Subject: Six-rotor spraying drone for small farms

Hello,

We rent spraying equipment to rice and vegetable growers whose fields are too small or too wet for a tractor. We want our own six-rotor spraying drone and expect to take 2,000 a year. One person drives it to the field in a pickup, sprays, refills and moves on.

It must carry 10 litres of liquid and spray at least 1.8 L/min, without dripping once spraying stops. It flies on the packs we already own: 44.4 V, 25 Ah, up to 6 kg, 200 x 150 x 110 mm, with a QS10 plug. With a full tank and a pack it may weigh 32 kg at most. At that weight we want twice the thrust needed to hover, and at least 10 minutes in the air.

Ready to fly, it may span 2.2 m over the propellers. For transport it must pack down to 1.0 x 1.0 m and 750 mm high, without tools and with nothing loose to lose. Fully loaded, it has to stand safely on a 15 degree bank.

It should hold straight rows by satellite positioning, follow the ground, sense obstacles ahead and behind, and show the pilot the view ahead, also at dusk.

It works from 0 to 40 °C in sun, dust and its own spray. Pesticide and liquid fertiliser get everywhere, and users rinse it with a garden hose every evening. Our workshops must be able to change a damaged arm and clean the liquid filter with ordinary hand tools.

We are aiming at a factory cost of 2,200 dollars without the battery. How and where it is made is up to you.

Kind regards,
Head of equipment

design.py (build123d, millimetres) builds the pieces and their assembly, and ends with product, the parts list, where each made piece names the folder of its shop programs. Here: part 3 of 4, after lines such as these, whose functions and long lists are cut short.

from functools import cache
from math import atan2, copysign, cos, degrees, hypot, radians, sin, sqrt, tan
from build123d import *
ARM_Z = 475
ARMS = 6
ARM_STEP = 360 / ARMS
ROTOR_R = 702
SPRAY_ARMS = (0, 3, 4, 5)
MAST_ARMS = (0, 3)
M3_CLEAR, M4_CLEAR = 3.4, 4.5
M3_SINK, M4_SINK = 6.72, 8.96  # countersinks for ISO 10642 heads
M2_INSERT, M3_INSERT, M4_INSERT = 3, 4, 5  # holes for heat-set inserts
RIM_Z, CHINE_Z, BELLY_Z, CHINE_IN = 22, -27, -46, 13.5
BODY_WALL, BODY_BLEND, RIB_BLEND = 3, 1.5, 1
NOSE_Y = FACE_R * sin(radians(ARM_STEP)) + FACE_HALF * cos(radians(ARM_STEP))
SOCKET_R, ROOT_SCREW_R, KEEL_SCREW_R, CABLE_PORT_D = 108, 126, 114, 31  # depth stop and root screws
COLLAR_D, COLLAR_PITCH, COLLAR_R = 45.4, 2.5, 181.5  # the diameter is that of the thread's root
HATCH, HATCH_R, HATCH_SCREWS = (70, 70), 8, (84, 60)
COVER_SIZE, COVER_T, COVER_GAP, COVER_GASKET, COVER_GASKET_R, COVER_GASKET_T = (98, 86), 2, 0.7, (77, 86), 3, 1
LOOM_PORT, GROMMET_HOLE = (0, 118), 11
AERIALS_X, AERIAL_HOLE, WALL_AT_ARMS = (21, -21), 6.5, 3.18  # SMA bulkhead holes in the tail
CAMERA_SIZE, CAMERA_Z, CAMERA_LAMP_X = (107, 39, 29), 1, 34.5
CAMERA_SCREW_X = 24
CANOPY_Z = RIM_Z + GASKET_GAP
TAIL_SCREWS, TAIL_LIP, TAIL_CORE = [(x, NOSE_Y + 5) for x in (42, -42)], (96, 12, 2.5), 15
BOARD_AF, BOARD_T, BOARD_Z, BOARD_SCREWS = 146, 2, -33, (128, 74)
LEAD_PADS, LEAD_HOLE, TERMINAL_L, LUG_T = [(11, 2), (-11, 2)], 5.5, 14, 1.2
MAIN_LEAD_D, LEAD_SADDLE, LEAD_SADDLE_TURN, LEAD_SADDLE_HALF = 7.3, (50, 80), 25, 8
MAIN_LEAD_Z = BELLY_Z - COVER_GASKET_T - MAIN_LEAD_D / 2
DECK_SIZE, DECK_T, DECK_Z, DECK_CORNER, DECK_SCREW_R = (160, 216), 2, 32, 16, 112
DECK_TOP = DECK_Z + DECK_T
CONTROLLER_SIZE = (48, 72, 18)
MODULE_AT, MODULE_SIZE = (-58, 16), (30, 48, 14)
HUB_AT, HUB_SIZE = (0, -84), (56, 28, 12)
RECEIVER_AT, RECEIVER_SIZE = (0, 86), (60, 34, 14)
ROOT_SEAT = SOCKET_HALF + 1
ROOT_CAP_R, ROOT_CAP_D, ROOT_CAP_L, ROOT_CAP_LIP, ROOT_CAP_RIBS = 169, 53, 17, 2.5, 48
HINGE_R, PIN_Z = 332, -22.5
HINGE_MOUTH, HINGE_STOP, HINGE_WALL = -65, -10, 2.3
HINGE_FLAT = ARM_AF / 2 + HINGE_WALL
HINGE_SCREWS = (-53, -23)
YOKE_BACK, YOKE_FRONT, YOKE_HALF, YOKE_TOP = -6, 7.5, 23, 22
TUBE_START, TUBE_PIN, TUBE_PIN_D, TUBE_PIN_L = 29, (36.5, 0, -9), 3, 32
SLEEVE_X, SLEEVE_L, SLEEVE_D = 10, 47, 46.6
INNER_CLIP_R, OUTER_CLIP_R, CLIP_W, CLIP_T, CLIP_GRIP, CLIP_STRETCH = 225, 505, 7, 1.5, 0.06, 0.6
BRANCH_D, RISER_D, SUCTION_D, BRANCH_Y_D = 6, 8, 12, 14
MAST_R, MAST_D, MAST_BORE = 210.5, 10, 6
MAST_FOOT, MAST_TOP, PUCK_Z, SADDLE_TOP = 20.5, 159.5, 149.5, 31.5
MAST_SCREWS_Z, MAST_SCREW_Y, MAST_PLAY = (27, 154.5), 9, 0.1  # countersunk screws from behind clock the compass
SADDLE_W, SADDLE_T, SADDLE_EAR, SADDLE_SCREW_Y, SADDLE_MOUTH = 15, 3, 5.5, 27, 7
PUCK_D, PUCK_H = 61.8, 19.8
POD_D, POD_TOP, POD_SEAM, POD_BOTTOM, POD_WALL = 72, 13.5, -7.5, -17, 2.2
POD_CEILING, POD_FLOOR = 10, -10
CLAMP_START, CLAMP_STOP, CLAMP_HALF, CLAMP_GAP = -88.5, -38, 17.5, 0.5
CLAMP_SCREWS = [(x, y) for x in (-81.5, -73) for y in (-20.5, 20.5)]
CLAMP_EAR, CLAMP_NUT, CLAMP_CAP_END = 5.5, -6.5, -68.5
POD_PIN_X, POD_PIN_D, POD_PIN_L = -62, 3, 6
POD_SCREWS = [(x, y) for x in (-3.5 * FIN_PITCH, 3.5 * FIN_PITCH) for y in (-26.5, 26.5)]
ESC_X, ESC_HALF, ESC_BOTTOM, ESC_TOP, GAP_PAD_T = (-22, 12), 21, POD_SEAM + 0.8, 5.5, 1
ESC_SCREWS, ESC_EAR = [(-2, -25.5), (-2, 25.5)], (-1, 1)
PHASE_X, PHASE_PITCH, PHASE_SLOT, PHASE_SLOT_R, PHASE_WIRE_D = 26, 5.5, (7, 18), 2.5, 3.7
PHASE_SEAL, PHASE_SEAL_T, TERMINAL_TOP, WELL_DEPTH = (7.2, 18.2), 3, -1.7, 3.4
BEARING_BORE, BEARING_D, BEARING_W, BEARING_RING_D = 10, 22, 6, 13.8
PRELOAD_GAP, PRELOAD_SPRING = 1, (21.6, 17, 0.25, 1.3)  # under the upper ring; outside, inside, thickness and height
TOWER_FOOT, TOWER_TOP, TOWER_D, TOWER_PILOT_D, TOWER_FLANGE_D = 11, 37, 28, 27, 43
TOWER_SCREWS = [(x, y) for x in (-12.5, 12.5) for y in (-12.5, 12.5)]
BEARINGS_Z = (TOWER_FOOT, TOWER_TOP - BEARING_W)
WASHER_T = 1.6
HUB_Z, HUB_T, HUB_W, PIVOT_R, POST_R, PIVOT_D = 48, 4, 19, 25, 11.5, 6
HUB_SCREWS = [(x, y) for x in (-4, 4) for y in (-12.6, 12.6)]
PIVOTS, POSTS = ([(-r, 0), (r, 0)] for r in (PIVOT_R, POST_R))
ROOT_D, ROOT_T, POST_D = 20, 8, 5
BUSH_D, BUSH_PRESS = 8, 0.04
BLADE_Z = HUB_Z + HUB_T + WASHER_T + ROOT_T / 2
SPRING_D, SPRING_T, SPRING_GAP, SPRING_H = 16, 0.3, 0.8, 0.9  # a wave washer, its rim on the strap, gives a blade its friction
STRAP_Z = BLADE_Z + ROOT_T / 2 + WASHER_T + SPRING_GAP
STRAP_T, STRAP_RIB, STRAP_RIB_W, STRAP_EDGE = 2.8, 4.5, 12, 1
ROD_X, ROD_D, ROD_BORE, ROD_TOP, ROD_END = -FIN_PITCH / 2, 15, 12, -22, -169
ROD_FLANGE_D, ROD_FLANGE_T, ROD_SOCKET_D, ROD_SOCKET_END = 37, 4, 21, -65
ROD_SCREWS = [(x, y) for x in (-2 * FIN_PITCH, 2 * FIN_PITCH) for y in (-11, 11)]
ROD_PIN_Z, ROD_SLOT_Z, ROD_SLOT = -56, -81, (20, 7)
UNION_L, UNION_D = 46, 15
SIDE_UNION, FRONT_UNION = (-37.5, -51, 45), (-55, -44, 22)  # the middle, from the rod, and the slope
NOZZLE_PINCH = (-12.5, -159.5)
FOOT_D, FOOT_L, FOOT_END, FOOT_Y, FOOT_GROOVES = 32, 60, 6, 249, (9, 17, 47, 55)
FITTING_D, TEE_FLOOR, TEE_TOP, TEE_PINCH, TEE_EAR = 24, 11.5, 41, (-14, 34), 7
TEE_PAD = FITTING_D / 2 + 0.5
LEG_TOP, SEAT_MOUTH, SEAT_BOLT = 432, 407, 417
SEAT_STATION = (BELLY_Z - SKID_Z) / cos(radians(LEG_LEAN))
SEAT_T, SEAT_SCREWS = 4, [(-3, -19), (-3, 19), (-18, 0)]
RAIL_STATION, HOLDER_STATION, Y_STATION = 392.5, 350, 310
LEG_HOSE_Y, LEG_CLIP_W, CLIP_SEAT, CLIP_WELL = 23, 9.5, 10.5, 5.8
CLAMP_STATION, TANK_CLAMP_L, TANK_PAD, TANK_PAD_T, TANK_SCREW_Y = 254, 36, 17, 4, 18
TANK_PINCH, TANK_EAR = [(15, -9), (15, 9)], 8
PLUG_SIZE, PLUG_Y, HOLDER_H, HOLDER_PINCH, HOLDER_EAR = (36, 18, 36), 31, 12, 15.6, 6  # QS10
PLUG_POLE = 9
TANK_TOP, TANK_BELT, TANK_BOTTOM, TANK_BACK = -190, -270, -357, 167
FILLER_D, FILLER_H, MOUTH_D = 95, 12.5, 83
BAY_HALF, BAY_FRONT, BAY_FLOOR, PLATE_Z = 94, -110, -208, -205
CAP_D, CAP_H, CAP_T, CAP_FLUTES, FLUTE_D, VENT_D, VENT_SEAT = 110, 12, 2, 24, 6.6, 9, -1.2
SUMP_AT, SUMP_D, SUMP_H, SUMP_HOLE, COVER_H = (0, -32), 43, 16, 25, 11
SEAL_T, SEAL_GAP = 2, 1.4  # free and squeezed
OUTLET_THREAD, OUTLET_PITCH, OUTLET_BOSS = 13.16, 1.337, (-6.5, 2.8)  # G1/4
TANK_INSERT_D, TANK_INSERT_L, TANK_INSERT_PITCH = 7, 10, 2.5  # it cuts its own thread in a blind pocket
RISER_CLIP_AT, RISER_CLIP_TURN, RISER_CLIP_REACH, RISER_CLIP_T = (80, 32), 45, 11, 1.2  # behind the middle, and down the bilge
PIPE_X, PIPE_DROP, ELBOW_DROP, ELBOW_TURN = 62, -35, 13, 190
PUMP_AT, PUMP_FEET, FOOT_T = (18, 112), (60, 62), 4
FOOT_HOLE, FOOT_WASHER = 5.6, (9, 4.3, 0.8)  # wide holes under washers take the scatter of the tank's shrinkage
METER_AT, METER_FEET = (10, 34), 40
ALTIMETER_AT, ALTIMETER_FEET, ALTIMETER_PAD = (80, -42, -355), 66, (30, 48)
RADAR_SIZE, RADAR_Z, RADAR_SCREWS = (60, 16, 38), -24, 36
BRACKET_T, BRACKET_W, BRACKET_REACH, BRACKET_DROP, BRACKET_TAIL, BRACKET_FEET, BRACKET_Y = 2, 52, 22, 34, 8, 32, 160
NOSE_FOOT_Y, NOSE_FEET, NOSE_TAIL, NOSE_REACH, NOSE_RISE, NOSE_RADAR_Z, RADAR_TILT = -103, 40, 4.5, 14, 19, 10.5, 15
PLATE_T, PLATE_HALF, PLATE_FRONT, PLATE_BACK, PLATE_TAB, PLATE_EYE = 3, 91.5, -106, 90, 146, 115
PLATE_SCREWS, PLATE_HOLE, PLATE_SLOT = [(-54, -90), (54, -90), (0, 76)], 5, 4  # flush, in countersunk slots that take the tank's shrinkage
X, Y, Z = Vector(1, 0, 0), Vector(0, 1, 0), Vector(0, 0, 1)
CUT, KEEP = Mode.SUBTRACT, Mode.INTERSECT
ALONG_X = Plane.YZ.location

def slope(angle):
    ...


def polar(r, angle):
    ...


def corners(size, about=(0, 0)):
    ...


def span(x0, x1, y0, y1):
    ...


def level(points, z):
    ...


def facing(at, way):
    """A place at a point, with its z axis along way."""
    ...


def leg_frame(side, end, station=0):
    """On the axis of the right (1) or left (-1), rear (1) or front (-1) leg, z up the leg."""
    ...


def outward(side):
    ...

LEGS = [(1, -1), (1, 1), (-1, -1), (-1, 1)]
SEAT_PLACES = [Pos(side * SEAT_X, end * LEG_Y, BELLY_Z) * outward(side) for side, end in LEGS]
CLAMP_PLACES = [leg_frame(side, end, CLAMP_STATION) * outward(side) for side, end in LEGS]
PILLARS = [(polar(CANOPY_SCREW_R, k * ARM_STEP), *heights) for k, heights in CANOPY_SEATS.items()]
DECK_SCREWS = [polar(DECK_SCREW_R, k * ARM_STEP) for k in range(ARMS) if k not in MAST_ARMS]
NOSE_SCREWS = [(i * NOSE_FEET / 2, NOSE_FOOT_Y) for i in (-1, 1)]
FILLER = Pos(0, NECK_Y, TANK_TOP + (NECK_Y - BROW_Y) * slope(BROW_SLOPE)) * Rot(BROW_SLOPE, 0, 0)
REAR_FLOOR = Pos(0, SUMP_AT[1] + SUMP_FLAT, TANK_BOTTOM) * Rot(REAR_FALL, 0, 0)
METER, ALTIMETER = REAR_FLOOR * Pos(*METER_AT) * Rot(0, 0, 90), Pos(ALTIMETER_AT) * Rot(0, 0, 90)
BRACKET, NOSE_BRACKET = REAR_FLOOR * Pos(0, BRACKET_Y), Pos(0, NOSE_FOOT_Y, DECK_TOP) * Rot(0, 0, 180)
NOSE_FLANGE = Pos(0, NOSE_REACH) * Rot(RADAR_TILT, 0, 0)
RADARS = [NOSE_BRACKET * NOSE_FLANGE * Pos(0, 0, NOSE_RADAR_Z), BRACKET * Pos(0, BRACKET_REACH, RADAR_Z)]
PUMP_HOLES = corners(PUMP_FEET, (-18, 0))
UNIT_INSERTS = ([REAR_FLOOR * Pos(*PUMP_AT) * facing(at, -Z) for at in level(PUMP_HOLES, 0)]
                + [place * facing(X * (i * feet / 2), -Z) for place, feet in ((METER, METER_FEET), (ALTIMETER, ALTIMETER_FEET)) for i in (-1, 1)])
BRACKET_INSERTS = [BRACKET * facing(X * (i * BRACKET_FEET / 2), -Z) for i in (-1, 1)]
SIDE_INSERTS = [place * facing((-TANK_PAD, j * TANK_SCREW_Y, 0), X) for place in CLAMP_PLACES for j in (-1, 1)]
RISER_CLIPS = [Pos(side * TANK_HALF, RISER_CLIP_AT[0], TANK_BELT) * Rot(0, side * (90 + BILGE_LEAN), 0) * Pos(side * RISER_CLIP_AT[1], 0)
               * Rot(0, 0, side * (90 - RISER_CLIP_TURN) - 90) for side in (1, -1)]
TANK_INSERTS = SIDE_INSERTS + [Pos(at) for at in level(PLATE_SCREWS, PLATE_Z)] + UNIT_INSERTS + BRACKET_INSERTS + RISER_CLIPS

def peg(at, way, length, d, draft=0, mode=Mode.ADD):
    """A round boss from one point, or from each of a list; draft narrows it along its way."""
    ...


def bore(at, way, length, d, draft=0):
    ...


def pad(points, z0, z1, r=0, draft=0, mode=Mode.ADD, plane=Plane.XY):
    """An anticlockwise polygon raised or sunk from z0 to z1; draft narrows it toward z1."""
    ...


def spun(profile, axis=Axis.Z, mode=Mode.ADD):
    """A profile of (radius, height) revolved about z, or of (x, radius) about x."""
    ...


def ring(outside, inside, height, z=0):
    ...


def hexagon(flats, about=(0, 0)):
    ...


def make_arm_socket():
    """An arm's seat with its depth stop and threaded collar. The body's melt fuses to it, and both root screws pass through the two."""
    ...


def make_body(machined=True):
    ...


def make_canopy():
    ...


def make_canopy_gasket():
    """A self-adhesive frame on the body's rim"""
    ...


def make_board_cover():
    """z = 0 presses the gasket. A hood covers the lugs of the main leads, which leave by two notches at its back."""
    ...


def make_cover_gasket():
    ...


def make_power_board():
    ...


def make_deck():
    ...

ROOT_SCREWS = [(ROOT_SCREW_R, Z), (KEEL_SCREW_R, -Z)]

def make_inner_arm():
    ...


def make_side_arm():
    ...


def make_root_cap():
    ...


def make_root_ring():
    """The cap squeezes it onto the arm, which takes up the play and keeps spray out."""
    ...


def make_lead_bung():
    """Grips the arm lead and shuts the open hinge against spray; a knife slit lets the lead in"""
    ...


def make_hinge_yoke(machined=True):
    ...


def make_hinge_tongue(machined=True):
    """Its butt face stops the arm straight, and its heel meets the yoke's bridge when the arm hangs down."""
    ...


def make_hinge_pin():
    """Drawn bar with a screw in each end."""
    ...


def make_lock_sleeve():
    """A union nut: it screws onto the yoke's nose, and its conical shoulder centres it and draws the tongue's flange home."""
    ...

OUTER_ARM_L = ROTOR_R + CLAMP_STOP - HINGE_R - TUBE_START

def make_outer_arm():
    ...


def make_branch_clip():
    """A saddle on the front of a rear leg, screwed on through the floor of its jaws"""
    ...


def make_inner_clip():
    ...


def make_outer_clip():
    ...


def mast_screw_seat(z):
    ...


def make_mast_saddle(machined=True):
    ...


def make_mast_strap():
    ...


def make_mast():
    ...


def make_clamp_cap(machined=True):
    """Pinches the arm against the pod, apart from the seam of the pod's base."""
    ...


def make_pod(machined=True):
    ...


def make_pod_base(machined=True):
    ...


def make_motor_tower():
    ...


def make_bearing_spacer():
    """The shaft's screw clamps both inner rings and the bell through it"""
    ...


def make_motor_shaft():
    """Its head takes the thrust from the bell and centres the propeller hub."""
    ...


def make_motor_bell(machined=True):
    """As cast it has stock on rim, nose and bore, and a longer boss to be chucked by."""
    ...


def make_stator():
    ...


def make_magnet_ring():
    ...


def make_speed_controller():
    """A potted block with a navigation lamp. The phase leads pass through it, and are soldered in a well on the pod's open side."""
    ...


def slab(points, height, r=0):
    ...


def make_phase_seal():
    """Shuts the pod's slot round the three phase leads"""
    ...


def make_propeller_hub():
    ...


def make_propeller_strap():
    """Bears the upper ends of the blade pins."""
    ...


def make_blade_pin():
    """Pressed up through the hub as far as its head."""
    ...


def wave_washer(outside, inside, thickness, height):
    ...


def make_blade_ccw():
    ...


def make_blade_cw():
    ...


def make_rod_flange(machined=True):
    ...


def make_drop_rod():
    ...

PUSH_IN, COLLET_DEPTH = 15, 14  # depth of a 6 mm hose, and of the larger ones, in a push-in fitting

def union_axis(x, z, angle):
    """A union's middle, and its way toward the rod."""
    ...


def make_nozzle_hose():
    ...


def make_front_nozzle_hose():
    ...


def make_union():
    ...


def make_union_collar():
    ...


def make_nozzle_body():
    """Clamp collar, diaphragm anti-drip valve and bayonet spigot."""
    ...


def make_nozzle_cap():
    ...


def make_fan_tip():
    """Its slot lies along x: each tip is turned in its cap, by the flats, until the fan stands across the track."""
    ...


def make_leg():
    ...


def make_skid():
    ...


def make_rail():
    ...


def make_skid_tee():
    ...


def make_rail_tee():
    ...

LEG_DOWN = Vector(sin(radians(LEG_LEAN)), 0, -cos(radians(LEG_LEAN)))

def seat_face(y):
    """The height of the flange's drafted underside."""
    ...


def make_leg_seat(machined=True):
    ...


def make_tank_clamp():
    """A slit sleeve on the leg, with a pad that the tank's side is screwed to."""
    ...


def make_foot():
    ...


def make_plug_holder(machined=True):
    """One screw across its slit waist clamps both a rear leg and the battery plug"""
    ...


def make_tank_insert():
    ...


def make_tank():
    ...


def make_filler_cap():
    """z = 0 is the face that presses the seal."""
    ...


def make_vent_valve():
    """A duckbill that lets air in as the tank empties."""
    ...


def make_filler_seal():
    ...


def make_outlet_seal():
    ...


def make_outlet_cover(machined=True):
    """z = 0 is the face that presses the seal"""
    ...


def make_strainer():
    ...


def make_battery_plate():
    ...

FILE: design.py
def make_radar_bracket():
    """An angle under the tank"""
    inner = BRACKET_REACH - BRACKET_T
    with BuildPart() as bracket:
        with BuildSketch(Plane.YZ) as side:
            Polygon((-BRACKET_TAIL, 0), (-BRACKET_TAIL, -BRACKET_T), (inner, -BRACKET_T), (inner, -BRACKET_DROP),
                    (BRACKET_REACH, -BRACKET_DROP), (BRACKET_REACH, 0), align=None)
            fillet(side.vertices().sort_by_distance((inner, -BRACKET_T, 0))[0], BRACKET_T)
            fillet(side.vertices().sort_by_distance((BRACKET_REACH, 0, 0))[0], 2 * BRACKET_T)
        extrude(amount=BRACKET_W / 2, both=True)
        bore([(i * BRACKET_FEET / 2, 0, 0) for i in (-1, 1)], -Z, BRACKET_T, M4_CLEAR)
        bore([(i * RADAR_SCREWS / 2, inner, RADAR_Z) for i in (-1, 1)], Y, BRACKET_T, M3_CLEAR)
    return bracket.part


def make_nose_bracket():
    """An acute angle on the deck"""
    heel, crook = (NOSE_REACH, 0), (NOSE_REACH - BRACKET_T / slope(45 - RADAR_TILT / 2), BRACKET_T)
    top = [tuple((NOSE_FLANGE * Pos(0, y, NOSE_RISE)).position)[1:] for y in (0, -BRACKET_T)]
    with BuildPart() as bracket:
        with BuildSketch(Plane.YZ) as side:
            Polygon((-NOSE_TAIL, 0), heel, *top, crook, (-NOSE_TAIL, BRACKET_T), align=None)
            fillet(side.vertices().sort_by_distance((*crook, 0))[0], BRACKET_T)
            fillet(side.vertices().sort_by_distance((*heel, 0))[0], 2 * BRACKET_T)
        extrude(amount=BRACKET_W / 2, both=True)
        bore([(i * NOSE_FEET / 2, 0, 0) for i in (-1, 1)], Z, BRACKET_T, M3_CLEAR)
        bore([(NOSE_FLANGE * Pos(i * RADAR_SCREWS / 2, 0, NOSE_RADAR_Z)).position for i in (-1, 1)], -Plane(NOSE_FLANGE).y_dir, BRACKET_T, M3_CLEAR)
    return bracket.part


# ---------------------------------------------------------------- bought units

# Sockets on the avionics: place along the face, the way out, JST GH pins
PORTS = {"Flight controller": {"motors": (-24, X, 11), "power": (-14, Y, 4), "radio": (0, Y, 3), "lamp": (14, Y, 3), "can": (0, -Y, 3)},
         "Power module": {"out": (0, Y, 4)},
         "CAN hub": {"can": (0, Y, 3), "right": (0, X, 4), "left": (0, -X, 4), "board": (-18, Y, 2)},
         "Receiver": {"radio": (0, -Y, 3), "power": (24, -Y, 2), "video": (0, X, 4)}}
AVIONICS = {"Flight controller": ((0, 0), CONTROLLER_SIZE), "Power module": (MODULE_AT, MODULE_SIZE),
            "CAN hub": (HUB_AT, HUB_SIZE), "Receiver": (RECEIVER_AT, RECEIVER_SIZE)}
PORT_Z = 7
ELBOW_REACH, SUCTION_L, SUCTION_BORE, TEE_Y, TEE_HALF, Y_ENDS, Y_FORK = 24, 42, 8, 162, 22, (-14, 27), 6.5
PUMP_SIZE, ALTIMETER_SIZE = (123, 76, 52), (54, 40, 16)
ALTIMETER_PORTS = {"loom": ((32, 12, -9), X), "rear": ((32, -12, -9), X)}  # mouths of M5 sockets
RADAR_PORT = (RADAR_SIZE[0] / 2 + 4, RADAR_SIZE[1] / 2, 0)  # M5
PUMP_PORT, METER_PORT, METER_INLET = (-PUMP_SIZE[0] / 2 - 4, 0, -20), (0, 14, -12), 30  # mouths of M8 sockets, and of a push-in collet
OUTLET_Z = TANK_BOTTOM - SUMP_H - SEAL_GAP
LENS_Y = CAMERA_SIZE[2] + 8


def port_place(unit, port):
    (along, way, _), size = PORTS[unit][port], AVIONICS[unit][1]
    return Vector(way.X * size[0] / 2 or along, way.Y * size[1] / 2 or along, PORT_Z)


def avionics_case(unit):
    size = AVIONICS[unit][1]
    with BuildPart() as case:
        pad(corners(size), 0, size[2], 2)
        chamfer(case.edges().group_by(Axis.Z)[-1], 1)
        for port, (_, way, pins) in PORTS[unit].items():
            with Locations(Plane(port_place(unit, port), x_dir=Z.cross(way), z_dir=way).location):
                Box(1.25 * pins + 1.6, 4.4, 6.4, mode=CUT)
    return case.part


def make_camera():
    """Looks along -y from the nose."""
    width, height, depth = CAMERA_SIZE
    with BuildPart() as camera:
        pad(corners((width, height), (0, CAMERA_Z)), 0, depth, height / 2 - 1, plane=Plane.XZ)
        fillet(camera.edges().group_by(Axis.Y)[0], 3.5)
        peg((0, -depth, CAMERA_Z), -Y, LENS_Y - depth, 19, 5)
        bore([(i * CAMERA_LAMP_X, -depth, CAMERA_Z) for i in (-1, 1)], Y, 1.5, 24, 45)
        bore([(i * CAMERA_SCREW_X, 0, 0) for i in (-1, 1)], -Y, 8, 3)
        bore((0, 0, CAMERA_Z), -Y, 1.2, 17)  # seals on the grommet's flange
    return camera.part


def pane(d):
    with BuildPart() as glass:
        peg((0, 0, 0), Z, 1, d)
    return glass.part


def make_puck():
    r = PUCK_D / 2
    with BuildPart() as puck:
        with BuildSketch(Plane.XZ):
            with BuildLine():
                Polyline((18.5, PUCK_H - 1.4), (18, PUCK_H - 0.5), (0, PUCK_H), (0, 0), (16, 0))
                Spline((16, 0), (r - 4, 4.5), (r, 10.5), (r - 4, 15.6), (18.5, PUCK_H - 1.4))
            make_face()
        revolve(axis=Axis.Z)
        pad(corners((14, 4), (0, -22)), PUCK_H, PUCK_H - 3.6, 1.8, mode=CUT)  # the status lamp faces the nose
        bore((0, 0, 0), Z, MAST_TOP - PUCK_Z, MAST_D + MAST_PLAY)
        bore((0, MAST_SCREW_Y, MAST_SCREWS_Z[1] - PUCK_Z), Y, r, 7)
        mast_screw_seat(MAST_SCREWS_Z[1] - PUCK_Z)
    return puck.part


def turned(profile):
    with BuildPart() as piece:
        spun(profile)
    return piece.part


def make_tail_lamp():
    return turned([(0, -9), (6, -9), (6, 0), (12, 0), (12, 2), (9, 5), (0, 6)])


def make_aerial():
    """An elbow stub that hangs behind the tail, clear of the battery's way in."""
    with BuildPart() as aerial:
        peg((0, 0, 0), -Y, 9, 6)
        peg((0, 0, 0), Y, 18, 10)
        peg((0, 12, 0), -Z, 44, 9, 1.5)
    return aerial.part


def make_terminal_post():
    """Soldered into the board from below; z = 0 is the board's underside."""
    with BuildPart() as post:
        pad(hexagon(10), 0, -TERMINAL_L)
        peg((0, 0, 0), Z, BOARD_T + 1, LEAD_HOLE - 0.2)
        bore((0, 0, -TERMINAL_L), Z, 11, 5)
    return post.part


def make_lead_saddle():
    """z = 0 lies on the belly."""
    axis, depth = MAIN_LEAD_Z - BELLY_Z, MAIN_LEAD_D + 2.5
    with BuildPart() as clip:
        pad(corners((8, 2 * LEAD_SADDLE_HALF + 11)), 0, -depth, 1)
        for y in (-LEAD_SADDLE_HALF, LEAD_SADDLE_HALF):
            bore((-5, y, axis), X, 10, MAIN_LEAD_D)
            pad(corners((10, MAIN_LEAD_D - 1), (0, y)), 0, axis, mode=CUT)
        bore((0, 0, 0), -Z, depth, 3)
        bore((0, 0, -COVER_T), -Z, depth, 6)
    return clip.part

def make_grommet():
    groove = GROMMET_HOLE / 2
    return turned([(4, -1.5), (7.5, -1.5), (7.5, 0), (groove, 0), (groove, BODY_WALL), (7.5, BODY_WALL), (7.5, BODY_WALL + 1.5), (4, BODY_WALL + 1.5)])


def make_battery_plug():
    with BuildPart() as plug:
        pad(corners(PLUG_SIZE), -PLUG_SIZE[2] / 2, PLUG_SIZE[2] / 2, 2)
        bore([(i * PLUG_POLE, 0, -PLUG_SIZE[2] / 2) for i in (-1, 1)], Z, 18, 14)
        peg([(i * PLUG_POLE, 0, 3 - PLUG_SIZE[2] / 2) for i in (-1, 1)], Z, 15, 10)
    return plug.part


def make_pump():
    end, half, head = PUMP_SIZE[0] / 2, PUMP_SIZE[1] / 2, PIPE_X - PUMP_AT[0]
    with BuildPart() as pump:
        pad(span(-56, 20, -half, half), 0, -FOOT_T, 6)
        pad(span(-50, 24, -14, 14), 0, -14)
        peg((-end, 0, 23 - PUMP_SIZE[2]), X, end + 24, 46)
        pad(span(24, end, -24, 24), -6, -PUMP_SIZE[2], 6)
        peg((head, -half, PIPE_DROP), Y, 2 * half, RISER_D)
        peg((head, 6 - half, PIPE_DROP), -Y, 5, RISER_D + 1, 5)
        bore((head, -half, PIPE_DROP), Y, 2 * half, 6)
        peg(PUMP_PORT, X, 5, 10)
        bore(level(PUMP_HOLES, 0), -Z, FOOT_T, FOOT_HOLE)
    return pump.part


def make_flow_meter():
    with BuildPart() as meter:
        pad(corners((METER_FEET + 10, 14)), 0, -FOOT_T, 5)
        pad(corners((20, 14)), 0, PIPE_DROP)
        peg((0, -13, PIPE_DROP), Y, 26, 28)
        peg((0, 0, PIPE_DROP), -Y, PIPE_X - METER_AT[0] - 10, SUCTION_D)
        peg((0, 0, PIPE_DROP), Y, METER_INLET, 19)
        peg(METER_PORT, -Y, 8, 10)
        bore((0, METER_INLET, PIPE_DROP), -Y, COLLET_DEPTH, SUCTION_D)
        bore((0, -50, PIPE_DROP), Y, 100, 6)
        bore([(i * METER_FEET / 2, 0, 0) for i in (-1, 1)], -Z, FOOT_T, FOOT_HOLE)
    return meter.part


def push_fitting(mouths, d, passage):
    """A push-in fitting with mouths of (way, reach, hose)."""
    with BuildPart() as fitting:
        Box(d + 0.4, d + 0.4, d + 0.4)
        fillet(fitting.edges(), d / 3)
        for way, reach, hose in mouths:
            peg(way * (d / 4), way, reach - d / 4, d - 1)
        for way, reach, hose in mouths:
            bore(way * reach, -way, COLLET_DEPTH, hose)
            bore(way * reach, -way, reach, passage)
        Box(passage + 0.4, passage + 0.4, passage + 0.4, mode=CUT)
    return fitting.part


def make_outlet_elbow():
    """It swivels on its threaded stem, so the cover unscrews with the hose on."""
    elbow, seat = push_fitting([(X, ELBOW_REACH, SUCTION_D)], 20, 7.5), ELBOW_DROP
    with BuildPart() as fitting:
        add(elbow)
        pad([polar(9.8, a) for a in range(0, 360, 60)], 8, seat)
        peg((0, 0, seat), Z, 9, OUTLET_THREAD)
        bore((0, 0, 0), Z, 40, 7.5)
    return fitting.part


RISER_CLIP_EYE = (RISER_CLIP_REACH, 0, RISER_D / 2 + RISER_CLIP_T)


def make_riser_clip():
    """A P-clip; z = 0 lies on the tank."""
    with BuildPart() as clip:
        pad(span(-5, RISER_CLIP_REACH - 1, -5, 5), 0, 2 * RISER_CLIP_T)
        peg(Vector(RISER_CLIP_EYE) - Y * 5, Y, 10, RISER_D + 2 * RISER_CLIP_T - 0.1)
        bore(Vector(RISER_CLIP_EYE) - Y * 5, Y, 10, RISER_D - CLIP_GRIP)
        Hole(M4_CLEAR / 2)
    return clip.part


def make_branch_y():
    with BuildPart() as fork:
        peg((0, 0, Y_ENDS[0]), Z, 22, BRANCH_Y_D)
        pad(corners((2 * Y_FORK + 12.4, 12.4)), 6, Y_ENDS[1], 6)
        bore((0, 0, Y_ENDS[0]), Z, COLLET_DEPTH, RISER_D)
        bore((0, 0, Y_ENDS[0]), Z, 24, 5)
        pad(corners((2 * Y_FORK + 3, 4)), 8, 12.5, mode=CUT)
        bore([(i * Y_FORK, 0, Y_ENDS[1]) for i in (-1, 1)], -Z, PUSH_IN, BRANCH_D)
    return fork.part


def make_radar():
    width, depth, height = RADAR_SIZE
    with BuildPart() as radar:
        pad(corners((width, height)), 0, -depth, 5, plane=Plane.XZ)
        chamfer(radar.edges().group_by(Axis.Y)[-1], 2)
        peg(RADAR_PORT, -X, 5, 7)
        bore([(i * RADAR_SCREWS / 2, 0, 0) for i in (-1, 1)], Y, 8, 3)
    return radar.part


def make_altimeter():
    with BuildPart() as radar:
        pad(corners(ALTIMETER_SIZE), 0, -ALTIMETER_SIZE[2], 5)
        chamfer(radar.edges().group_by(Axis.Z)[0], 2)
        pad(corners((ALTIMETER_FEET + 10, 14)), 0, -FOOT_T, 5)
        bore([(i * ALTIMETER_FEET / 2, 0, 0) for i in (-1, 1)], -Z, FOOT_T, FOOT_HOLE)
        for at, way in ALTIMETER_PORTS.values():
            peg(at, -way, 7, 7)
    return radar.part


# ---------------------------------------------------------------- standard parts

def screw(d, length, head, key, point=None):
    """A shank below z = 0, and a head of (radius, height) points with a hexagon socket."""
    tip, taper = point or (0.38 * d, 0.12 * d)
    top = head[-1][1]
    with BuildPart() as piece:
        spun([(0, -length), (tip, -length), (d / 2, taper - length), (d / 2, 0), *head, (0, top)])
        pad(hexagon(key), top, top - 0.38 * d, mode=CUT)
    return piece.part


@cache
def cap_screw(d, length):
    r, key = {2: (1.9, 1.5), 3: (2.75, 2.5), 4: (3.5, 3)}[d]
    return screw(d, length, [(r, 0), (r, 0.9 * d), (0.9 * r, d)], key)


@cache
def button_screw(d, length):
    r, key = {3: (2.85, 2), 4: (3.8, 2.5), 5: (4.75, 3), 6: (5.25, 4)}[d]
    return screw(d, length, [(r, 0), (r, 0.08 * d), (0.9 * r, 0.22 * d), (0.66 * r, 0.44 * d), (0.47 * r, 0.55 * d)], key)


@cache
def sunk_screw(d, length):
    """Its flat top lies at z = 0."""
    r, key = {3: (M3_SINK / 2, 2), 4: (M4_SINK / 2, 2.5)}[d]
    with BuildPart() as piece:
        spun([(0, -length), (0.4 * d, -length), (d / 2, 0.1 * d - length), (d / 2, d / 2 - r), (r, 0), (0, 0)])
        pad(hexagon(key), 0, -0.38 * d, mode=CUT)
    return piece.part


@cache
def tapping_screw(length, d=2.9):
    return screw(d, length, [(0.95 * d, 0), (0.95 * d, 0.48 * d), (0.62 * d, 0.83 * d)], round(0.7 * d), (0.1 * d, 0.8 * d))


@cache
def dowel(d, length):
    return turned([(0, 0), (0.4 * d, 0), (d / 2, 0.1 * d), (d / 2, length - 0.1 * d), (0.4 * d, length), (0, length)])


@cache
def nut(d, flats, height, collar=0):
    with BuildPart() as piece:
        pad(hexagon(flats), 0, height)
        if collar:
            peg((0, 0, height), Z, collar, flats - 0.4, 15)
        Hole(d / 2)
    return piece.part


# ---------------------------------------------------------------- assembly

if __name__ == "__main__":
    def copies(piece, places, spots=(Pos(),)):
        """The piece at each spot of each place."""
        return [place * spot * piece for place in places for spot in spots]

    def screwed(points, z, way=Z):
        return [facing(at, way) for at in level(points, z)]

    centre = Pos(0, 0, ARM_Z)
    arms = [centre * Rot(0, 0, k * ARM_STEP) for k in range(ARMS)]
    hinges = [arm * Pos(HINGE_R, 0, 0) for arm in arms]
    pods = [arm * Pos(ROTOR_R, 0, 0) for arm in arms]
    rotors = [pod * Rot(0, 0, 90) for pod in pods]
    pivots = [rotor * Rot(0, 0, turn) * Pos(PIVOT_R, 0, 0) for rotor in rotors for turn in (0, 180)]
    sprays = [pods[k] * Pos(ROD_X, 0, 0) for k in SPRAY_ARMS]
    unions = [union_axis(*(SIDE_UNION if k in MAST_ARMS else FRONT_UNION)) for k in SPRAY_ARMS]
    union_places = [at * Plane(middle, x_dir=Y.cross(way), z_dir=way).location for at, (middle, way) in zip(sprays, unions)]
    masts = [centre * Pos(*polar(MAST_R, k * ARM_STEP)) for k in MAST_ARMS]
    legs = [centre * leg_frame(side, end) * outward(end) for side, end in LEGS]
    skids = [centre * leg_frame(side, 0) * Rot(-90, 0, 0) for side in (1, -1)]
    skid_tees = [centre * leg_frame(side, end) for side, end in LEGS]
    rail_tees = [leg * Pos(0, 0, RAIL_STATION) * Rot(90, 0, 0) for leg in legs]
    seats = [centre * place for place in SEAT_PLACES]
    clamps = [centre * place for place in CLAMP_PLACES]
    radars, rear_floor = [centre * place for place in RADARS], centre * REAR_FLOOR
    risers = [centre * leg_frame(side, 1) * Pos(0, -LEG_HOSE_Y, 0) for side in (1, -1)]
    lead_saddle = centre * Pos(*LEAD_SADDLE, BELLY_Z) * Rot(0, 0, LEAD_SADDLE_TURN)
    holder = legs[1] * Pos(0, 0, HOLDER_STATION)
    filler, nose = centre * FILLER * Pos(0, 0, FILLER_H), centre * Pos(0, -NOSE_Y, 0)
    outlet, seat_bolt = centre * Pos(*SUMP_AT, OUTLET_Z), LEG_DOWN * (SEAT_STATION - SEAT_BOLT)
    outlet_elbow = outlet * Pos(0, 0, OUTLET_BOSS[0] - ELBOW_DROP) * Rot(0, 0, ELBOW_TURN)
    m3_insert, m4_insert = ring(M3_INSERT, 3, 5, -5), ring(M4_INSERT, 4, 6, -6)

    assembly = Compound(children=[
        centre * make_body(),  # Body-1
        *copies(make_arm_socket(), arms),  # Arm socket
        centre * make_canopy(),  # Canopy-1
        centre * Pos(0, 0, RIM_Z) * make_canopy_gasket(),  # Canopy gasket-1
        *copies(ring(M2_INSERT, 2, 4, -4), [centre], [Pos(*at, foot) for at, foot, _ in PILLARS]),  # Canopy insert
        *copies(cap_screw(2, 8), [centre], [Pos(*at, head) for at, _, head in PILLARS[:2]]),  # Wing screw
        *copies(cap_screw(2, 20), [centre], [Pos(*at, head) for at, _, head in PILLARS[2:]]),  # Canopy screw
        *copies(m3_insert, [centre], screwed(TAIL_SCREWS, CANOPY_Z)),  # Tail insert
        *copies(button_screw(3, 8), [centre], screwed(TAIL_SCREWS, CANOPY_Z + TAIL_LIP[2])),  # Tail screw
        centre * Pos(0, 0, BELLY_Z - COVER_GAP) * make_board_cover(),  # Board cover-1
        centre * Pos(0, 0, BELLY_Z - COVER_GASKET_T) * make_cover_gasket(),  # Cover gasket-1
        *copies(tapping_screw(9.5), [centre], screwed(corners(HATCH_SCREWS), BELLY_Z - COVER_GAP - COVER_T, -Z)),  # Cover screw
        *copies(make_grommet(), [centre], [Pos(*LOOM_PORT, BELLY_Z), facing((0, 0.1 - NOSE_Y, CAMERA_Z), Y)]),  # Grommet
        centre * Pos(0, 0, BOARD_Z) * make_power_board(),  # Power board-1
        *copies(make_terminal_post(), [centre], screwed(LEAD_PADS, BOARD_Z)),  # Terminal post
        *copies(button_screw(5, 10), [centre], screwed(LEAD_PADS, BOARD_Z - TERMINAL_L - LUG_T, -Z)),  # Terminal screw
        lead_saddle * make_lead_saddle(),  # Lead saddle-1
        lead_saddle * facing(Z * -COVER_T, -Z) * tapping_screw(9.5),  # Belly screw-1
        *copies(tapping_screw(9.5), [centre], screwed(corners(BOARD_SCREWS), BOARD_Z + BOARD_T)),  # Board screw
        centre * Pos(0, 0, DECK_Z) * make_deck(),  # Deck-1
        *copies(tapping_screw(9.5), [centre], screwed(DECK_SCREWS, DECK_TOP)),  # Deck screw
        centre * Pos(0, 0, DECK_TOP) * avionics_case("Flight controller"),  # Flight controller-1
        centre * Pos(*MODULE_AT, DECK_TOP) * avionics_case("Power module"),  # Power module-1
        centre * Pos(*HUB_AT, DECK_TOP) * avionics_case("CAN hub"),  # CAN hub-1
        centre * Pos(*RECEIVER_AT, DECK_TOP) * avionics_case("Receiver"),  # Receiver-1
        *copies(make_aerial(), [centre], [Pos(x, NOSE_Y) for x in AERIALS_X]),  # Aerial
        *copies(nut(6, 10, 3.2), [centre], [facing((x, NOSE_Y - WALL_AT_ARMS, 0), -Y) for x in AERIALS_X]),  # Aerial nut
        centre * facing((0, NOSE_Y, 0), Y) * make_tail_lamp(),  # Tail lamp-1
        nose * make_camera(),  # Camera-1
        nose * facing((0, -LENS_Y, CAMERA_Z), -Y) * pane(14),  # Camera lens-1
        *copies(pane(21), [nose], [facing((i * CAMERA_LAMP_X, 1.5 - CAMERA_SIZE[2], CAMERA_Z), -Y) for i in (-1, 1)]),  # Lamp glass
        *copies(cap_screw(3, 10), [nose], [facing((i * CAMERA_SCREW_X, WALL_AT_ARMS, 0), Y) for i in (-1, 1)]),  # Camera screw

        *copies(make_side_arm(), [arms[k] for k in MAST_ARMS], [Pos(SOCKET_R, 0, 0)]),  # Side arm
        *copies(make_inner_arm(), [arm for k, arm in enumerate(arms) if k not in MAST_ARMS], [Pos(SOCKET_R, 0, 0)]),  # Inner arm
        *copies(button_screw(4, 12), arms, [facing(X * r + way * ROOT_SEAT, way) for r, way in ROOT_SCREWS]),  # Root screw
        *copies(make_root_ring(), arms, [Pos(COLLAR_R - 0.25, 0, 0) * ALONG_X]),  # Root ring
        *copies(make_root_cap(), arms, [Pos(ROOT_CAP_R, 0, 0) * ALONG_X]),  # Root cap
        *copies(make_inner_clip(), arms, [Pos(INNER_CLIP_R, 0, 0) * ALONG_X]),  # Inner clip
        *copies(make_hinge_yoke(), hinges),  # Hinge yoke
        *copies(make_lead_bung(), hinges, [Pos(HINGE_STOP, 0, 0) * ALONG_X]),  # Lead bung
        *copies(button_screw(4, 8), hinges, [facing(X * x + way * HINGE_FLAT, way) for way in (Z, Y, -Y) for x in HINGE_SCREWS]),  # Hinge screw
        *copies(make_hinge_pin(), hinges, [facing((0, 0, PIN_Z), Y)]),  # Hinge pin
        *copies(button_screw(4, 8), hinges, [facing(Z * PIN_Z + way * YOKE_HALF, way) for way in (Y, -Y)]),  # Pin screw
        *copies(make_hinge_tongue(), hinges),  # Hinge tongue
        *copies(make_lock_sleeve(), hinges, [Pos(SLEEVE_X, 0, 0) * ALONG_X]),  # Lock sleeve
        *copies(make_outer_arm(), hinges, [Pos(TUBE_START, 0, 0)]),  # Outer arm
        *copies(dowel(TUBE_PIN_D, TUBE_PIN_L), hinges, [facing(Vector(TUBE_PIN) - Y * (TUBE_PIN_L / 2), Y)]),  # Tube pin
        *copies(make_outer_clip(), arms, [Pos(OUTER_CLIP_R, 0, 0) * ALONG_X]),  # Outer clip

        *copies(make_mast_saddle(), masts),  # Mast saddle
        *copies(make_mast_strap(), masts, [Rot(180, 0, 0)]),  # Mast strap
        *copies(m3_insert, masts, screwed([(0, j * SADDLE_SCREW_Y) for j in (-1, 1)], -SADDLE_EAR, -Z)),  # Saddle insert
        *copies(cap_screw(3, 10), masts, screwed([(0, j * SADDLE_SCREW_Y) for j in (-1, 1)], SADDLE_EAR)),  # Saddle screw
        *copies(make_mast(), masts, [Pos(0, 0, MAST_FOOT)]),  # Mast
        *copies(make_puck(), masts, [Pos(0, 0, PUCK_Z)]),  # Navigation puck
        *copies(sunk_screw(3, 6), masts, [facing((0, MAST_SCREW_Y, z), Y) for z in MAST_SCREWS_Z]),  # Mast screw

        *copies(make_pod(), pods),  # Pod
        *copies(make_pod_base(), pods),  # Pod base
        *copies(make_clamp_cap(), pods),  # Clamp cap
        *copies(cap_screw(3, 12), pods, screwed(CLAMP_SCREWS, CLAMP_EAR)),  # Clamp screw
        *copies(dowel(POD_PIN_D, POD_PIN_L), pods, [Pos(POD_PIN_X, 0, CLAMP_HALF - POD_PIN_L)]),  # Pod pin
        *copies(cap_screw(3, 8), pods, screwed(POD_SCREWS, POD_FLOOR, -Z)),  # Pod screw
        *copies(make_speed_controller(), pods),  # Speed controller
        *copies(button_screw(3, 8), pods, screwed(ESC_SCREWS, ESC_EAR[0], -Z)),  # Controller screw
        *copies(slab(span(*ESC_X, -ESC_HALF, ESC_HALF), GAP_PAD_T, 3), pods, [Pos(0, 0, POD_SEAM)]),  # Gap pad
        *copies(slab(corners(PHASE_SLOT), WELL_DEPTH, 2), pods, [Pos(PHASE_X, 0, ESC_BOTTOM)]),  # Joint potting
        *copies(make_phase_seal(), pods, [Pos(PHASE_X, 0, POD_TOP - PHASE_SEAL_T)]),  # Phase seal
        *copies(make_motor_tower(), pods),  # Motor tower
        *copies(cap_screw(3, 8), pods, screwed(TOWER_SCREWS, POD_CEILING, -Z)),  # Tower screw
        *copies(make_stator(), pods),  # Stator
        *copies(ring(BEARING_D, BEARING_RING_D + 0.1, BEARING_W), pods, [Pos(0, 0, z) for z in BEARINGS_Z]),  # Bearing outer ring
        *copies(ring(BEARING_RING_D, BEARING_BORE, BEARING_W), pods, [Pos(0, 0, z) for z in BEARINGS_Z]),  # Bearing inner ring
        *copies(wave_washer(*PRELOAD_SPRING), pods, [Pos(0, 0, BEARINGS_Z[1] - PRELOAD_GAP)]),  # Bearing spring
        *copies(make_bearing_spacer(), rotors, [Pos(0, 0, TOWER_FOOT + BEARING_W)]),  # Bearing spacer
        *copies(make_motor_shaft(), rotors),  # Motor shaft
        *copies(make_motor_bell(), rotors),  # Motor bell
        *copies(make_magnet_ring(), rotors),  # Magnet ring
        *copies(ring(12, 6.4, WASHER_T), rotors, [Pos(0, 0, TOWER_FOOT - WASHER_T)]),  # Shaft washer
        *copies(button_screw(6, 10), rotors, screwed([(0, 0)], TOWER_FOOT - WASHER_T, -Z)),  # Shaft screw

        *copies(make_propeller_hub(), rotors, [Pos(0, 0, HUB_Z)]),  # Propeller hub
        *copies(cap_screw(3, 10), rotors, screwed(HUB_SCREWS, HUB_Z + HUB_T)),  # Hub screw
        *copies(make_blade_pin(), pivots, [Pos(0, 0, HUB_Z)]),  # Blade pin
        *copies(ring(BUSH_D, PIVOT_D, ROOT_T), pivots, [Pos(0, 0, BLADE_Z - ROOT_T / 2)]),  # Blade bush
        *copies(ring(12, 6.4, WASHER_T), pivots, [Pos(0, 0, z) for z in (HUB_Z + HUB_T, BLADE_Z + ROOT_T / 2)]),  # Blade washer
        *copies(wave_washer(SPRING_D, 6.4, SPRING_T, SPRING_H), pivots, [facing(Z * (STRAP_Z - SPRING_GAP + SPRING_H), -Z)]),  # Blade spring
        *copies(make_blade_cw(), [at for n, at in enumerate(pivots) if n % 4 < 2], [Pos(0, 0, BLADE_Z)]),  # Blade CW
        *copies(make_blade_ccw(), [at for n, at in enumerate(pivots) if n % 4 >= 2], [Pos(0, 0, BLADE_Z)]),  # Blade CCW
        *copies(make_propeller_strap(), rotors, [Pos(0, 0, STRAP_Z)]),  # Propeller strap
        *copies(ring(POST_D, 3.2, STRAP_Z - HUB_Z - HUB_T), rotors, screwed(POSTS, HUB_Z + HUB_T)),  # Strap post
        *copies(button_screw(3, 20), rotors, screwed(POSTS, STRAP_Z + STRAP_RIB)),  # Strap screw

        *copies(make_rod_flange(), sprays),  # Rod flange
        *copies(cap_screw(3, 10), sprays, screwed(ROD_SCREWS, POD_BOTTOM - ROD_FLANGE_T, -Z)),  # Flange screw
        *copies(make_drop_rod(), sprays),  # Drop rod
        *copies(tapping_screw(6.5), sprays, [facing((ROD_SOCKET_D / 2 - 0.1, 0, ROD_PIN_Z), X)]),  # Rod screw
        *copies(make_nozzle_body(), sprays),  # Nozzle body
        *copies(button_screw(3, 8), sprays, [facing((NOZZLE_PINCH[0], 4.5, NOZZLE_PINCH[1]), Y)]),  # Nozzle screw
        *copies(make_nozzle_cap(), sprays),  # Nozzle cap
        *copies(make_fan_tip(), [Pos(at.position) for at in sprays]),  # Fan tip
        *copies(make_nozzle_hose(), sprays[:2]),  # Nozzle hose
        *copies(make_front_nozzle_hose(), sprays[2:]),  # Front nozzle hose
        *copies(make_union(), union_places),  # Union
        *copies(make_union_collar(), union_places, [facing(way * (UNION_L / 2 - 4), way) for way in (Z, -Z)]),  # Union collar

        *copies(make_leg_seat(), seats),  # Leg seat
        *copies(m4_insert, seats, screwed(SEAT_SCREWS, 0, -Z)),  # Seat insert
        *copies(cap_screw(4, 12), seats, [facing((x, y, seat_face(y)), -Z) for x, y in SEAT_SCREWS]),  # Seat screw
        *copies(make_leg(), legs),  # Leg
        *copies(cap_screw(4, 35), seats, [facing(seat_bolt + Y * TEE_PAD, Y)]),  # Leg bolt
        *copies(nut(4, 7, 3.2, 1.8), seats, [facing(seat_bolt - Y * TEE_PAD, -Y)]),  # Leg nut
        *copies(make_rail(), skids, [Pos(0, -RAIL_STATION, 0)]),  # Rail
        *copies(make_skid(), skids),  # Skid
        *copies(make_skid_tee(), skid_tees),  # Skid tee
        *copies(make_rail_tee(), rail_tees),  # Rail tee
        *copies(m3_insert, skid_tees + rail_tees, [facing((-TEE_EAR, *TEE_PINCH), -X)]),  # Tee insert
        *copies(button_screw(3, 14), skid_tees + rail_tees, [facing((TEE_EAR, *TEE_PINCH), X)]),  # Tee screw
        *copies(tapping_screw(9.5), skid_tees + rail_tees, screwed([(0, 0)], -TEE_PAD, -Z)),  # Locating screw
        *copies(make_foot(), skids, [facing(way * FOOT_Y, -way) for way in (Z, -Z)]),  # Foot
        *copies(make_branch_clip(), legs[1::2], [Pos(0, 0, Y_STATION)]),  # Branch clip
        *copies(tapping_screw(6.5), legs[1::2], [facing((0, -CLIP_SEAT, Y_STATION), -Y)]),  # Clip screw
        *copies(make_branch_y(), risers, [Pos(0, 0, Y_STATION) * Rot(0, 0, 90)]),  # Branch Y
        holder * make_plug_holder(),  # Plug holder-1
        holder * facing((HOLDER_EAR, HOLDER_PINCH, 0), X) * button_screw(3, 12),  # Holder screw-1
        holder * facing((-HOLDER_EAR, HOLDER_PINCH, 0), -X) * m3_insert,  # Holder insert-1
        holder * Pos(0, PLUG_Y, 0) * make_battery_plug(),  # Battery plug-1

        *copies(make_tank_clamp(), clamps),  # Tank clamp
        *copies(m4_insert, clamps, [facing((x, -TANK_EAR, z), -Y) for x, z in TANK_PINCH]),  # Pinch insert
        *copies(button_screw(4, 16), clamps, [facing((x, TANK_EAR, z), Y) for x, z in TANK_PINCH]),  # Pinch screw
        *copies(button_screw(4, 10), [centre], [place * Pos(0, 0, TANK_PAD_T) for place in SIDE_INSERTS]),  # Tank screw
        centre * make_tank(),  # Tank-1
        *copies(make_tank_insert(), [centre], TANK_INSERTS),  # Tank insert
        *copies(make_riser_clip(), [centre], RISER_CLIPS),  # Riser clip
        *copies(button_screw(4, 10), [centre], [place * Pos(0, 0, 2 * RISER_CLIP_T) for place in RISER_CLIPS]),  # Riser screw
        filler * Pos(0, 0, SEAL_GAP) * make_filler_cap(),  # Filler cap-1
        filler * Pos(0, 0, SEAL_GAP - SEAL_T) * make_filler_seal(),  # Filler seal-1
        filler * Pos(0, 0, SEAL_GAP + VENT_SEAT) * make_vent_valve(),  # Vent valve-1
        centre * Pos(0, 0, PLATE_Z) * make_battery_plate(),  # Battery plate-1
        *copies(sunk_screw(4, 10), [centre], screwed(PLATE_SCREWS, PLATE_Z + PLATE_T)),  # Plate screw
        outlet * make_outlet_cover(),  # Outlet cover-1
        outlet * make_outlet_seal(),  # Outlet seal-1
        outlet * make_strainer(),  # Strainer-1
        outlet_elbow * make_outlet_elbow(),  # Outlet elbow-1
        centre * METER * make_flow_meter(),  # Flow meter-1
        rear_floor * Pos(PIPE_X, METER_AT[1], PIPE_DROP) * push_fitting([(way, ELBOW_REACH, SUCTION_D) for way in (-X, Y)], 20, 7.5),  # Meter elbow-1
        rear_floor * facing((PIPE_X, METER_AT[1] + 10, PIPE_DROP), Y) * ring(SUCTION_D, SUCTION_BORE, SUCTION_L),  # Suction hose-1
        rear_floor * Pos(*PUMP_AT) * make_pump(),  # Pump-1
        rear_floor * Pos(PIPE_X, TEE_Y, PIPE_DROP) * push_fitting([(X, TEE_HALF, RISER_D), (-X, TEE_HALF, RISER_D), (-Y, 25.5, RISER_D)], 15, 6),  # Pump tee-1
        centre * ALTIMETER * make_altimeter(),  # Altimeter-1
        *copies(ring(*FOOT_WASHER), [centre], [place * Pos(0, 0, FOOT_T) for place in UNIT_INSERTS]),  # Unit washer
        *copies(button_screw(4, 12), [centre], [place * Pos(0, 0, FOOT_T + FOOT_WASHER[2]) for place in UNIT_INSERTS]),  # Unit screw
        centre * BRACKET * make_radar_bracket(),  # Radar bracket-1
        *copies(cap_screw(4, 8), [centre], [place * Pos(0, 0, BRACKET_T) for place in BRACKET_INSERTS]),  # Bracket screw
        centre * NOSE_BRACKET * make_nose_bracket(),  # Nose bracket-1
        *copies(button_screw(3, 10), [centre], screwed(NOSE_SCREWS, DECK_TOP + BRACKET_T)),  # Nose screw
        *copies(nut(3, 5.5, 2.4, 1.5), [centre], screwed(NOSE_SCREWS, DECK_Z, -Z)),  # Nose nut
        *copies(make_radar(), radars),  # Radar
        *copies(button_screw(3, 8), radars, [facing((i * RADAR_SCREWS / 2, -BRACKET_T, 0), -Y) for i in (-1, 1)]),  # Radar screw
    ])

    # ------------------------------------------------------------ pieces

    BLACK, PAINT, ANODISED, RUBBER = "#1c1c1c plastic", "#1e1e1e paint", "black anodised", "black rubber"
    NYLON, BRIGHT, DARK = "PA6-GF30", "stainless steel", "blackened stainless steel"

    def thread(male, d, pitch, start, end):
        return {"male": male, "d": d, "pitch": pitch, "from": list(start), "to": list(end)}

    def made(name, material, finish, **more):
        return {name: {"folder": name.lower().replace(" ", "_"), "material": material, "finish": finish, **more}}

    def bought(name, what, finish, **more):
        return {name: {"bought": what, "finish": finish, **more}}

    def point(place, *at):
        return list((place * Pos(*at)).position)

    def toward(place, way):
        return list((place * Pos(way)).position - place.position)

    MOTOR = "frameless outrunner motor 6218, 180 rpm/V, 48 V, 24 slots, 28 poles"
    NOZZLE = "anti-drip spray nozzle with strainer, bayonet cap and 110-015 fan tip, 0.5 L/min at 2 bar"
    CAMERA, UNION = "FPV camera with two LED lamps, 12 V 6 W, IP67", "push-in union 6 mm"
    piece_list = [
        made("Body", NYLON, BLACK),
        made("Arm socket", NYLON, BLACK),
        made("Canopy", "ASA", "#606060 plastic"),
        made("Power board", "FR4", "green"),
        made("Deck", "phenolic laminate", BLACK),
        *[made(name, NYLON, BLACK) for name in ("Board cover", "Hinge yoke", "Hinge tongue", "Mast strap", "Rod flange", "Leg seat", "Skid tee",
                                                "Rail tee", "Tank clamp", "Plug holder")],
        *[made(name, NYLON, "#3c3c3c plastic") for name in ("Blade CW", "Blade CCW")],
        *[made(name, "TPU", BLACK) for name in ("Inner clip", "Outer clip")],  # 55 Shore D
        *[made(name, "PA6", BLACK) for name in ("Root cap", "Lock sleeve", "Branch clip")],
        *[made(name, "aluminium 6063-T6", ANODISED) for name in ("Inner arm", "Side arm")],
        *[made(name, "aluminium 6061-T6", ANODISED) for name in ("Leg", "Skid", "Rail", "Drop rod", "Motor tower", "Mast")],
        *[made(name, "aluminium 7075-T6", ANODISED) for name in ("Propeller hub", "Propeller strap")],
        *[made(name, "aluminium 5052-H32", ANODISED) for name in ("Battery plate", "Radar bracket", "Nose bracket")],
        *[made(name, "aluminium A380", PAINT) for name in ("Pod", "Pod base", "Clamp cap", "Motor bell", "Mast saddle")],
        *[made(name, "stainless steel 303", BRIGHT) for name in ("Hinge pin", "Motor shaft", "Bearing spacer")],
        *[made(name, "rubber EPDM", RUBBER) for name in ("Root ring", "Lead bung", "Phase seal", "Foot")],
        *[made(name, "foam", RUBBER) for name in ("Canopy gasket", "Cover gasket", "Filler seal", "Outlet seal")],  # closed-cell EPDM sponge
        made("Blade pin", "stainless steel 420", BRIGHT),
        made("Tank", "HDPE", "#a6a6a6 plastic"),
        made("Filler cap", "PP", "#383838 plastic"),
        made("Outlet cover", "PP", BLACK, threads=[thread(False, OUTLET_THREAD, OUTLET_PITCH, *[Z * z for z in OUTLET_BOSS])]),

        bought("Outer arm", f"roll-wrapped carbon tube 30 x 27 x {OUTER_ARM_L}, cut and drilled", "#1a1a1c plastic", material="carbon fibre", grams=64),
        bought("Stator", MOTOR, "copper", grams=215),
        bought("Magnet ring", MOTOR, PAINT, grams=105),
        bought("Speed controller", "potted field-oriented ESC with navigation lamp, 12S, 80 A peak, stops on loss of throttle signal", BLACK, grams=45),
        bought("Gap pad", "self-adhesive thermal gap pad 34 x 42 x 1, 3 W/mK", "grey rubber", material="silicone", grams=4),
        bought("Joint potting", "two-part polyurethane potting compound", BLACK, grams=0.5),
        *[bought(name, "BEARING 6900", BRIGHT) for name in ("Bearing outer ring", "Bearing inner ring")],
        bought("Flight controller", "agricultural flight controller, 3 IMU, 2 barometers, 2 CAN, 5 V 2.5 W", "dark grey paint", grams=85),
        bought("Power module", "power module 12S to 5 V, limited to 1.5 A, with voltage sense", BLACK, grams=35),
        bought("CAN hub", "CAN hub, 4 ports, 12 V", BLACK, grams=22),
        bought("Receiver", "2.4 GHz control and video link, air unit, 12 V 4 W", BLACK, grams=55),
        bought("Navigation puck", "GNSS receiver and compass on CAN, 12 V 0.6 W", "#2a2a2a plastic", grams=30),
        bought("Aerial", "2.4 GHz elbow antenna with M6 stud and coax lead", BLACK, grams=8, threads=[thread(True, 6, 1, (0, 0, 0), Y * -9)]),
        bought("Tail lamp", "LED status lamp with lens, 5 V 0.5 W", "white plastic", grams=6),
        bought("Camera", CAMERA, BLACK, grams=85,
               threads=[thread(False, 3, 0.5, (i * CAMERA_SCREW_X, 0, 0), (i * CAMERA_SCREW_X, -8, 0)) for i in (-1, 1)]),
        *[bought(name, CAMERA, "#b4b4b4 plastic", grams=1) for name in ("Camera lens", "Lamp glass")],
        bought("Radar", "24 GHz obstacle radar on CAN, 30 m, 12 V 2 W", BLACK, grams=60, threads=[
            thread(False, 3, 0.5, (x, 0, 0), (x, 8, 0)) for x in (-RADAR_SCREWS / 2, RADAR_SCREWS / 2)]),
        bought("Altimeter", "24 GHz radar altimeter on CAN, 12 V 2 W", BLACK, grams=55),
        bought("Battery plug", "QS10 anti-spark connector, 180 A continuous, 400 A peak", BLACK, grams=45),
        bought("Terminal post", "tinned brass board terminal M5, 10 across flats x 14, 150 A", "brass", material="brass C360", grams=9,
               threads=[thread(False, 5, 0.8, Z * -TERMINAL_L, Z * (11 - TERMINAL_L))]),
        bought("Lead saddle", "twin cable saddle 2 x 7 mm", BLACK, material="PA6", grams=1.3),
        bought("Grommet", "rubber grommet 8 x 11 for a 3 mm panel", RUBBER, material="rubber", grams=0.6),
        bought("Pump", "brushless diaphragm pump with controller, 48 V 60 W, 5 L/min, 3.5 bar, IP67", BLACK, grams=388),
        bought("Flow meter", "turbine flow meter with Hall pulse output, 5 V", "white plastic", grams=40),
        bought("Strainer", "tank outlet strainer, 50 mesh", "white plastic", material="PP", grams=3),
        bought("Vent valve", "duckbill vent valve 4 mm", RUBBER, material="silicone", grams=0.2),
        bought("Outlet elbow", "push-in swivel elbow 12 mm, G1/4", BLACK, material="acetal (POM)", grams=22,
               threads=[thread(True, OUTLET_THREAD, OUTLET_PITCH, Z * ELBOW_DROP, Z * (ELBOW_DROP + 9))]),
        bought("Meter elbow", "push-in union elbow 12 mm", BLACK, material="acetal (POM)", grams=20),
        bought("Pump tee", "push-in tee 8 mm", BLACK, material="acetal (POM)", grams=14),
        bought("Branch Y", "push-in reducing Y, 8 to 2 x 6 mm", BLACK, material="acetal (POM)", grams=11),
        bought("Union", UNION, BLACK, material="acetal (POM)", grams=7),
        bought("Union collar", UNION, "#1464c8 plastic", material="acetal (POM)", grams=0.5),
        bought("Suction hose", "PU hose 12 x 8, 42 long", "#dcdcdc plastic", material="TPU", grams=3, tube=SUCTION_D),
        bought("Nozzle hose", "PU hose 6 x 4, 135 long", "#dcdcdc plastic", material="TPU", grams=2.5, tube=BRANCH_D, flexible=True),
        bought("Front nozzle hose", "PU hose 6 x 4, 155 long", "#dcdcdc plastic", material="TPU", grams=2.9, tube=BRANCH_D, flexible=True),
        bought("Riser clip", "P-clip 8 mm for an M4 screw", BLACK, material="PA6", grams=0.7),
        bought("Nozzle body", NOZZLE, BLACK, material="acetal (POM)", grams=32,
               threads=[thread(False, 3, 0.5, (NOZZLE_PINCH[0], -0.5, NOZZLE_PINCH[1]), (NOZZLE_PINCH[0], -4.5, NOZZLE_PINCH[1]))]),
        *[bought(name, NOZZLE, "#35a016 plastic", material="acetal (POM)", grams=grams) for name, grams in (("Nozzle cap", 8), ("Fan tip", 2))],

        *[bought(name, "INSERT M3x5", "brass") for name in ("Tail insert", "Saddle insert", "Tee insert", "Holder insert")],
        *[bought(name, "INSERT M4x6", "brass") for name in ("Seat insert", "Pinch insert")],
        bought("Canopy insert", "INSERT M2x4", "brass"),
        bought("Tank insert", "self-tapping insert for soft plastics, M4, 7 x 10 (Ensat 309)", "brass", material="brass C360", grams=1.6,
               threads=[thread(False, 4, 0.7, (0, 0, 0), Z * -TANK_INSERT_L),
                        thread(True, TANK_INSERT_D, -TANK_INSERT_PITCH, (0, 0, 0), Z * -TANK_INSERT_L)]),
        *[bought(name, size, "#606060 paint") for name, size in (("Wing screw", "ISO4762 M2x8"), ("Canopy screw", "ISO4762 M2x20"))],
        *[bought(name, size, BRIGHT) for name, size in {
            "Clamp screw": "ISO4762 M3x12", "Hub screw": "ISO4762 M3x10", "Camera screw": "ISO4762 M3x10", "Pod screw": "ISO4762 M3x8",
            "Tower screw": "ISO4762 M3x8", "Seat screw": "ISO4762 M4x12", "Unit screw": "ISO7380 M4x12", "Bracket screw": "ISO4762 M4x8",
            "Leg bolt": "ISO4762 M4x35", "Leg nut": "ISO10511 M4", "Aerial nut": "ISO4035 M6", "Strap screw": "ISO7380 M3x20",
            "Radar screw": "ISO7380 M3x8", "Root screw": "ISO7380 M4x12", "Shaft screw": "ISO7380 M6x10", "Shaft washer": "ISO7089 M6",
            "Tube pin": "ISO2338 3x32", "Pod pin": "ISO2338 3x6", "Cover screw": "TAPPING 2.9x9.5", "Board screw": "TAPPING 2.9x9.5",
            "Deck screw": "TAPPING 2.9x9.5", "Holder screw": "ISO7380 M3x12", "Unit washer": "ISO7089 M4", "Riser screw": "ISO7380 M4x10",
            "Controller screw": "ISO7380 M3x8", "Terminal screw": "ISO7380 M5x10", "Belly screw": "TAPPING 2.9x9.5",
            "Nose screw": "ISO7380 M3x10", "Nose nut": "ISO10511 M3"}.items()],
        *[bought(name, size, DARK) for name, size in {
            "Hinge screw": "ISO7380 M4x8", "Saddle screw": "ISO4762 M3x10",
            "Flange screw": "ISO4762 M3x10", "Rod screw": "TAPPING 2.9x6.5", "Nozzle screw": "ISO7380 M3x8", "Tee screw": "ISO7380 M3x14",
            "Locating screw": "TAPPING 2.9x9.5", "Pinch screw": "ISO7380 M4x16", "Tank screw": "ISO7380 M4x10",
            "Plate screw": "ISO10642 M4x10", "Mast screw": "ISO10642 M3x6", "Tail screw": "ISO7380 M3x8", "Clip screw": "TAPPING 2.9x6.5"}.items()],
        bought("Blade spring", f"single-wave washer 6.4 x {SPRING_D} x {SPRING_T}, stainless spring steel, 1.5 high when free, 35 N at {SPRING_GAP}",
               BRIGHT, grams=0.4, flexible=True),
        bought("Bearing spring", "bearing preload wave washer 17 x 21.6 x 0.25, 2 high when free, 30 N at 1", BRIGHT, grams=0.3, flexible=True),
        bought("Blade bush", "sintered bronze bush 6 x 8 x 8", "bronze", material="sintered bronze", grams=1.2),
        bought("Strap post", "aluminium spacer 3.2 x 5 x 12", ANODISED, material="aluminium 6061-T6", grams=0.4),
        bought("Pin screw", "ISO7380 M4x8", "brass"),
        bought("Blade washer", "NYLON M6", BLACK),
    ]

    # ------------------------------------------------------------ bodies, joints and joins

    def nth(name, k, each=1):
        """The copies of a piece that belong to the k-th arm, leg or blade."""
        return [f"{name}-{k * each + n + 1}" for n in range(each)]

    def one(name, k):
        return f"{name}-{k + 1}"

    def every(name, count):
        return nth(name, 0, count)

    def kit(k, counts):
        return [copy for name, each in counts.items() for copy in nth(name, k, each)]

    def stub(k):
        return one("Side arm", MAST_ARMS.index(k)) if k in MAST_ARMS else one("Inner arm", k - 1 - k // 3)

    def tail_hose(n):
        return one("Front nozzle hose" if n > 1 else "Nozzle hose", n % 2)

    def blade(n):
        return one("Blade CW" if n % 4 < 2 else "Blade CCW", n // 4 * 2 + n % 2)

    ARM_KIT = {"Hinge tongue": 1, "Outer arm": 1, "Tube pin": 1, "Outer clip": 1, "Pod": 1, "Pod base": 1, "Clamp screw": 4, "Pod screw": 4,
               "Clamp cap": 1, "Pod pin": 1, "Speed controller": 1, "Controller screw": 2, "Gap pad": 1, "Joint potting": 1, "Phase seal": 1,
               "Motor tower": 1, "Tower screw": 4, "Stator": 1, "Bearing outer ring": 2, "Bearing spring": 1}
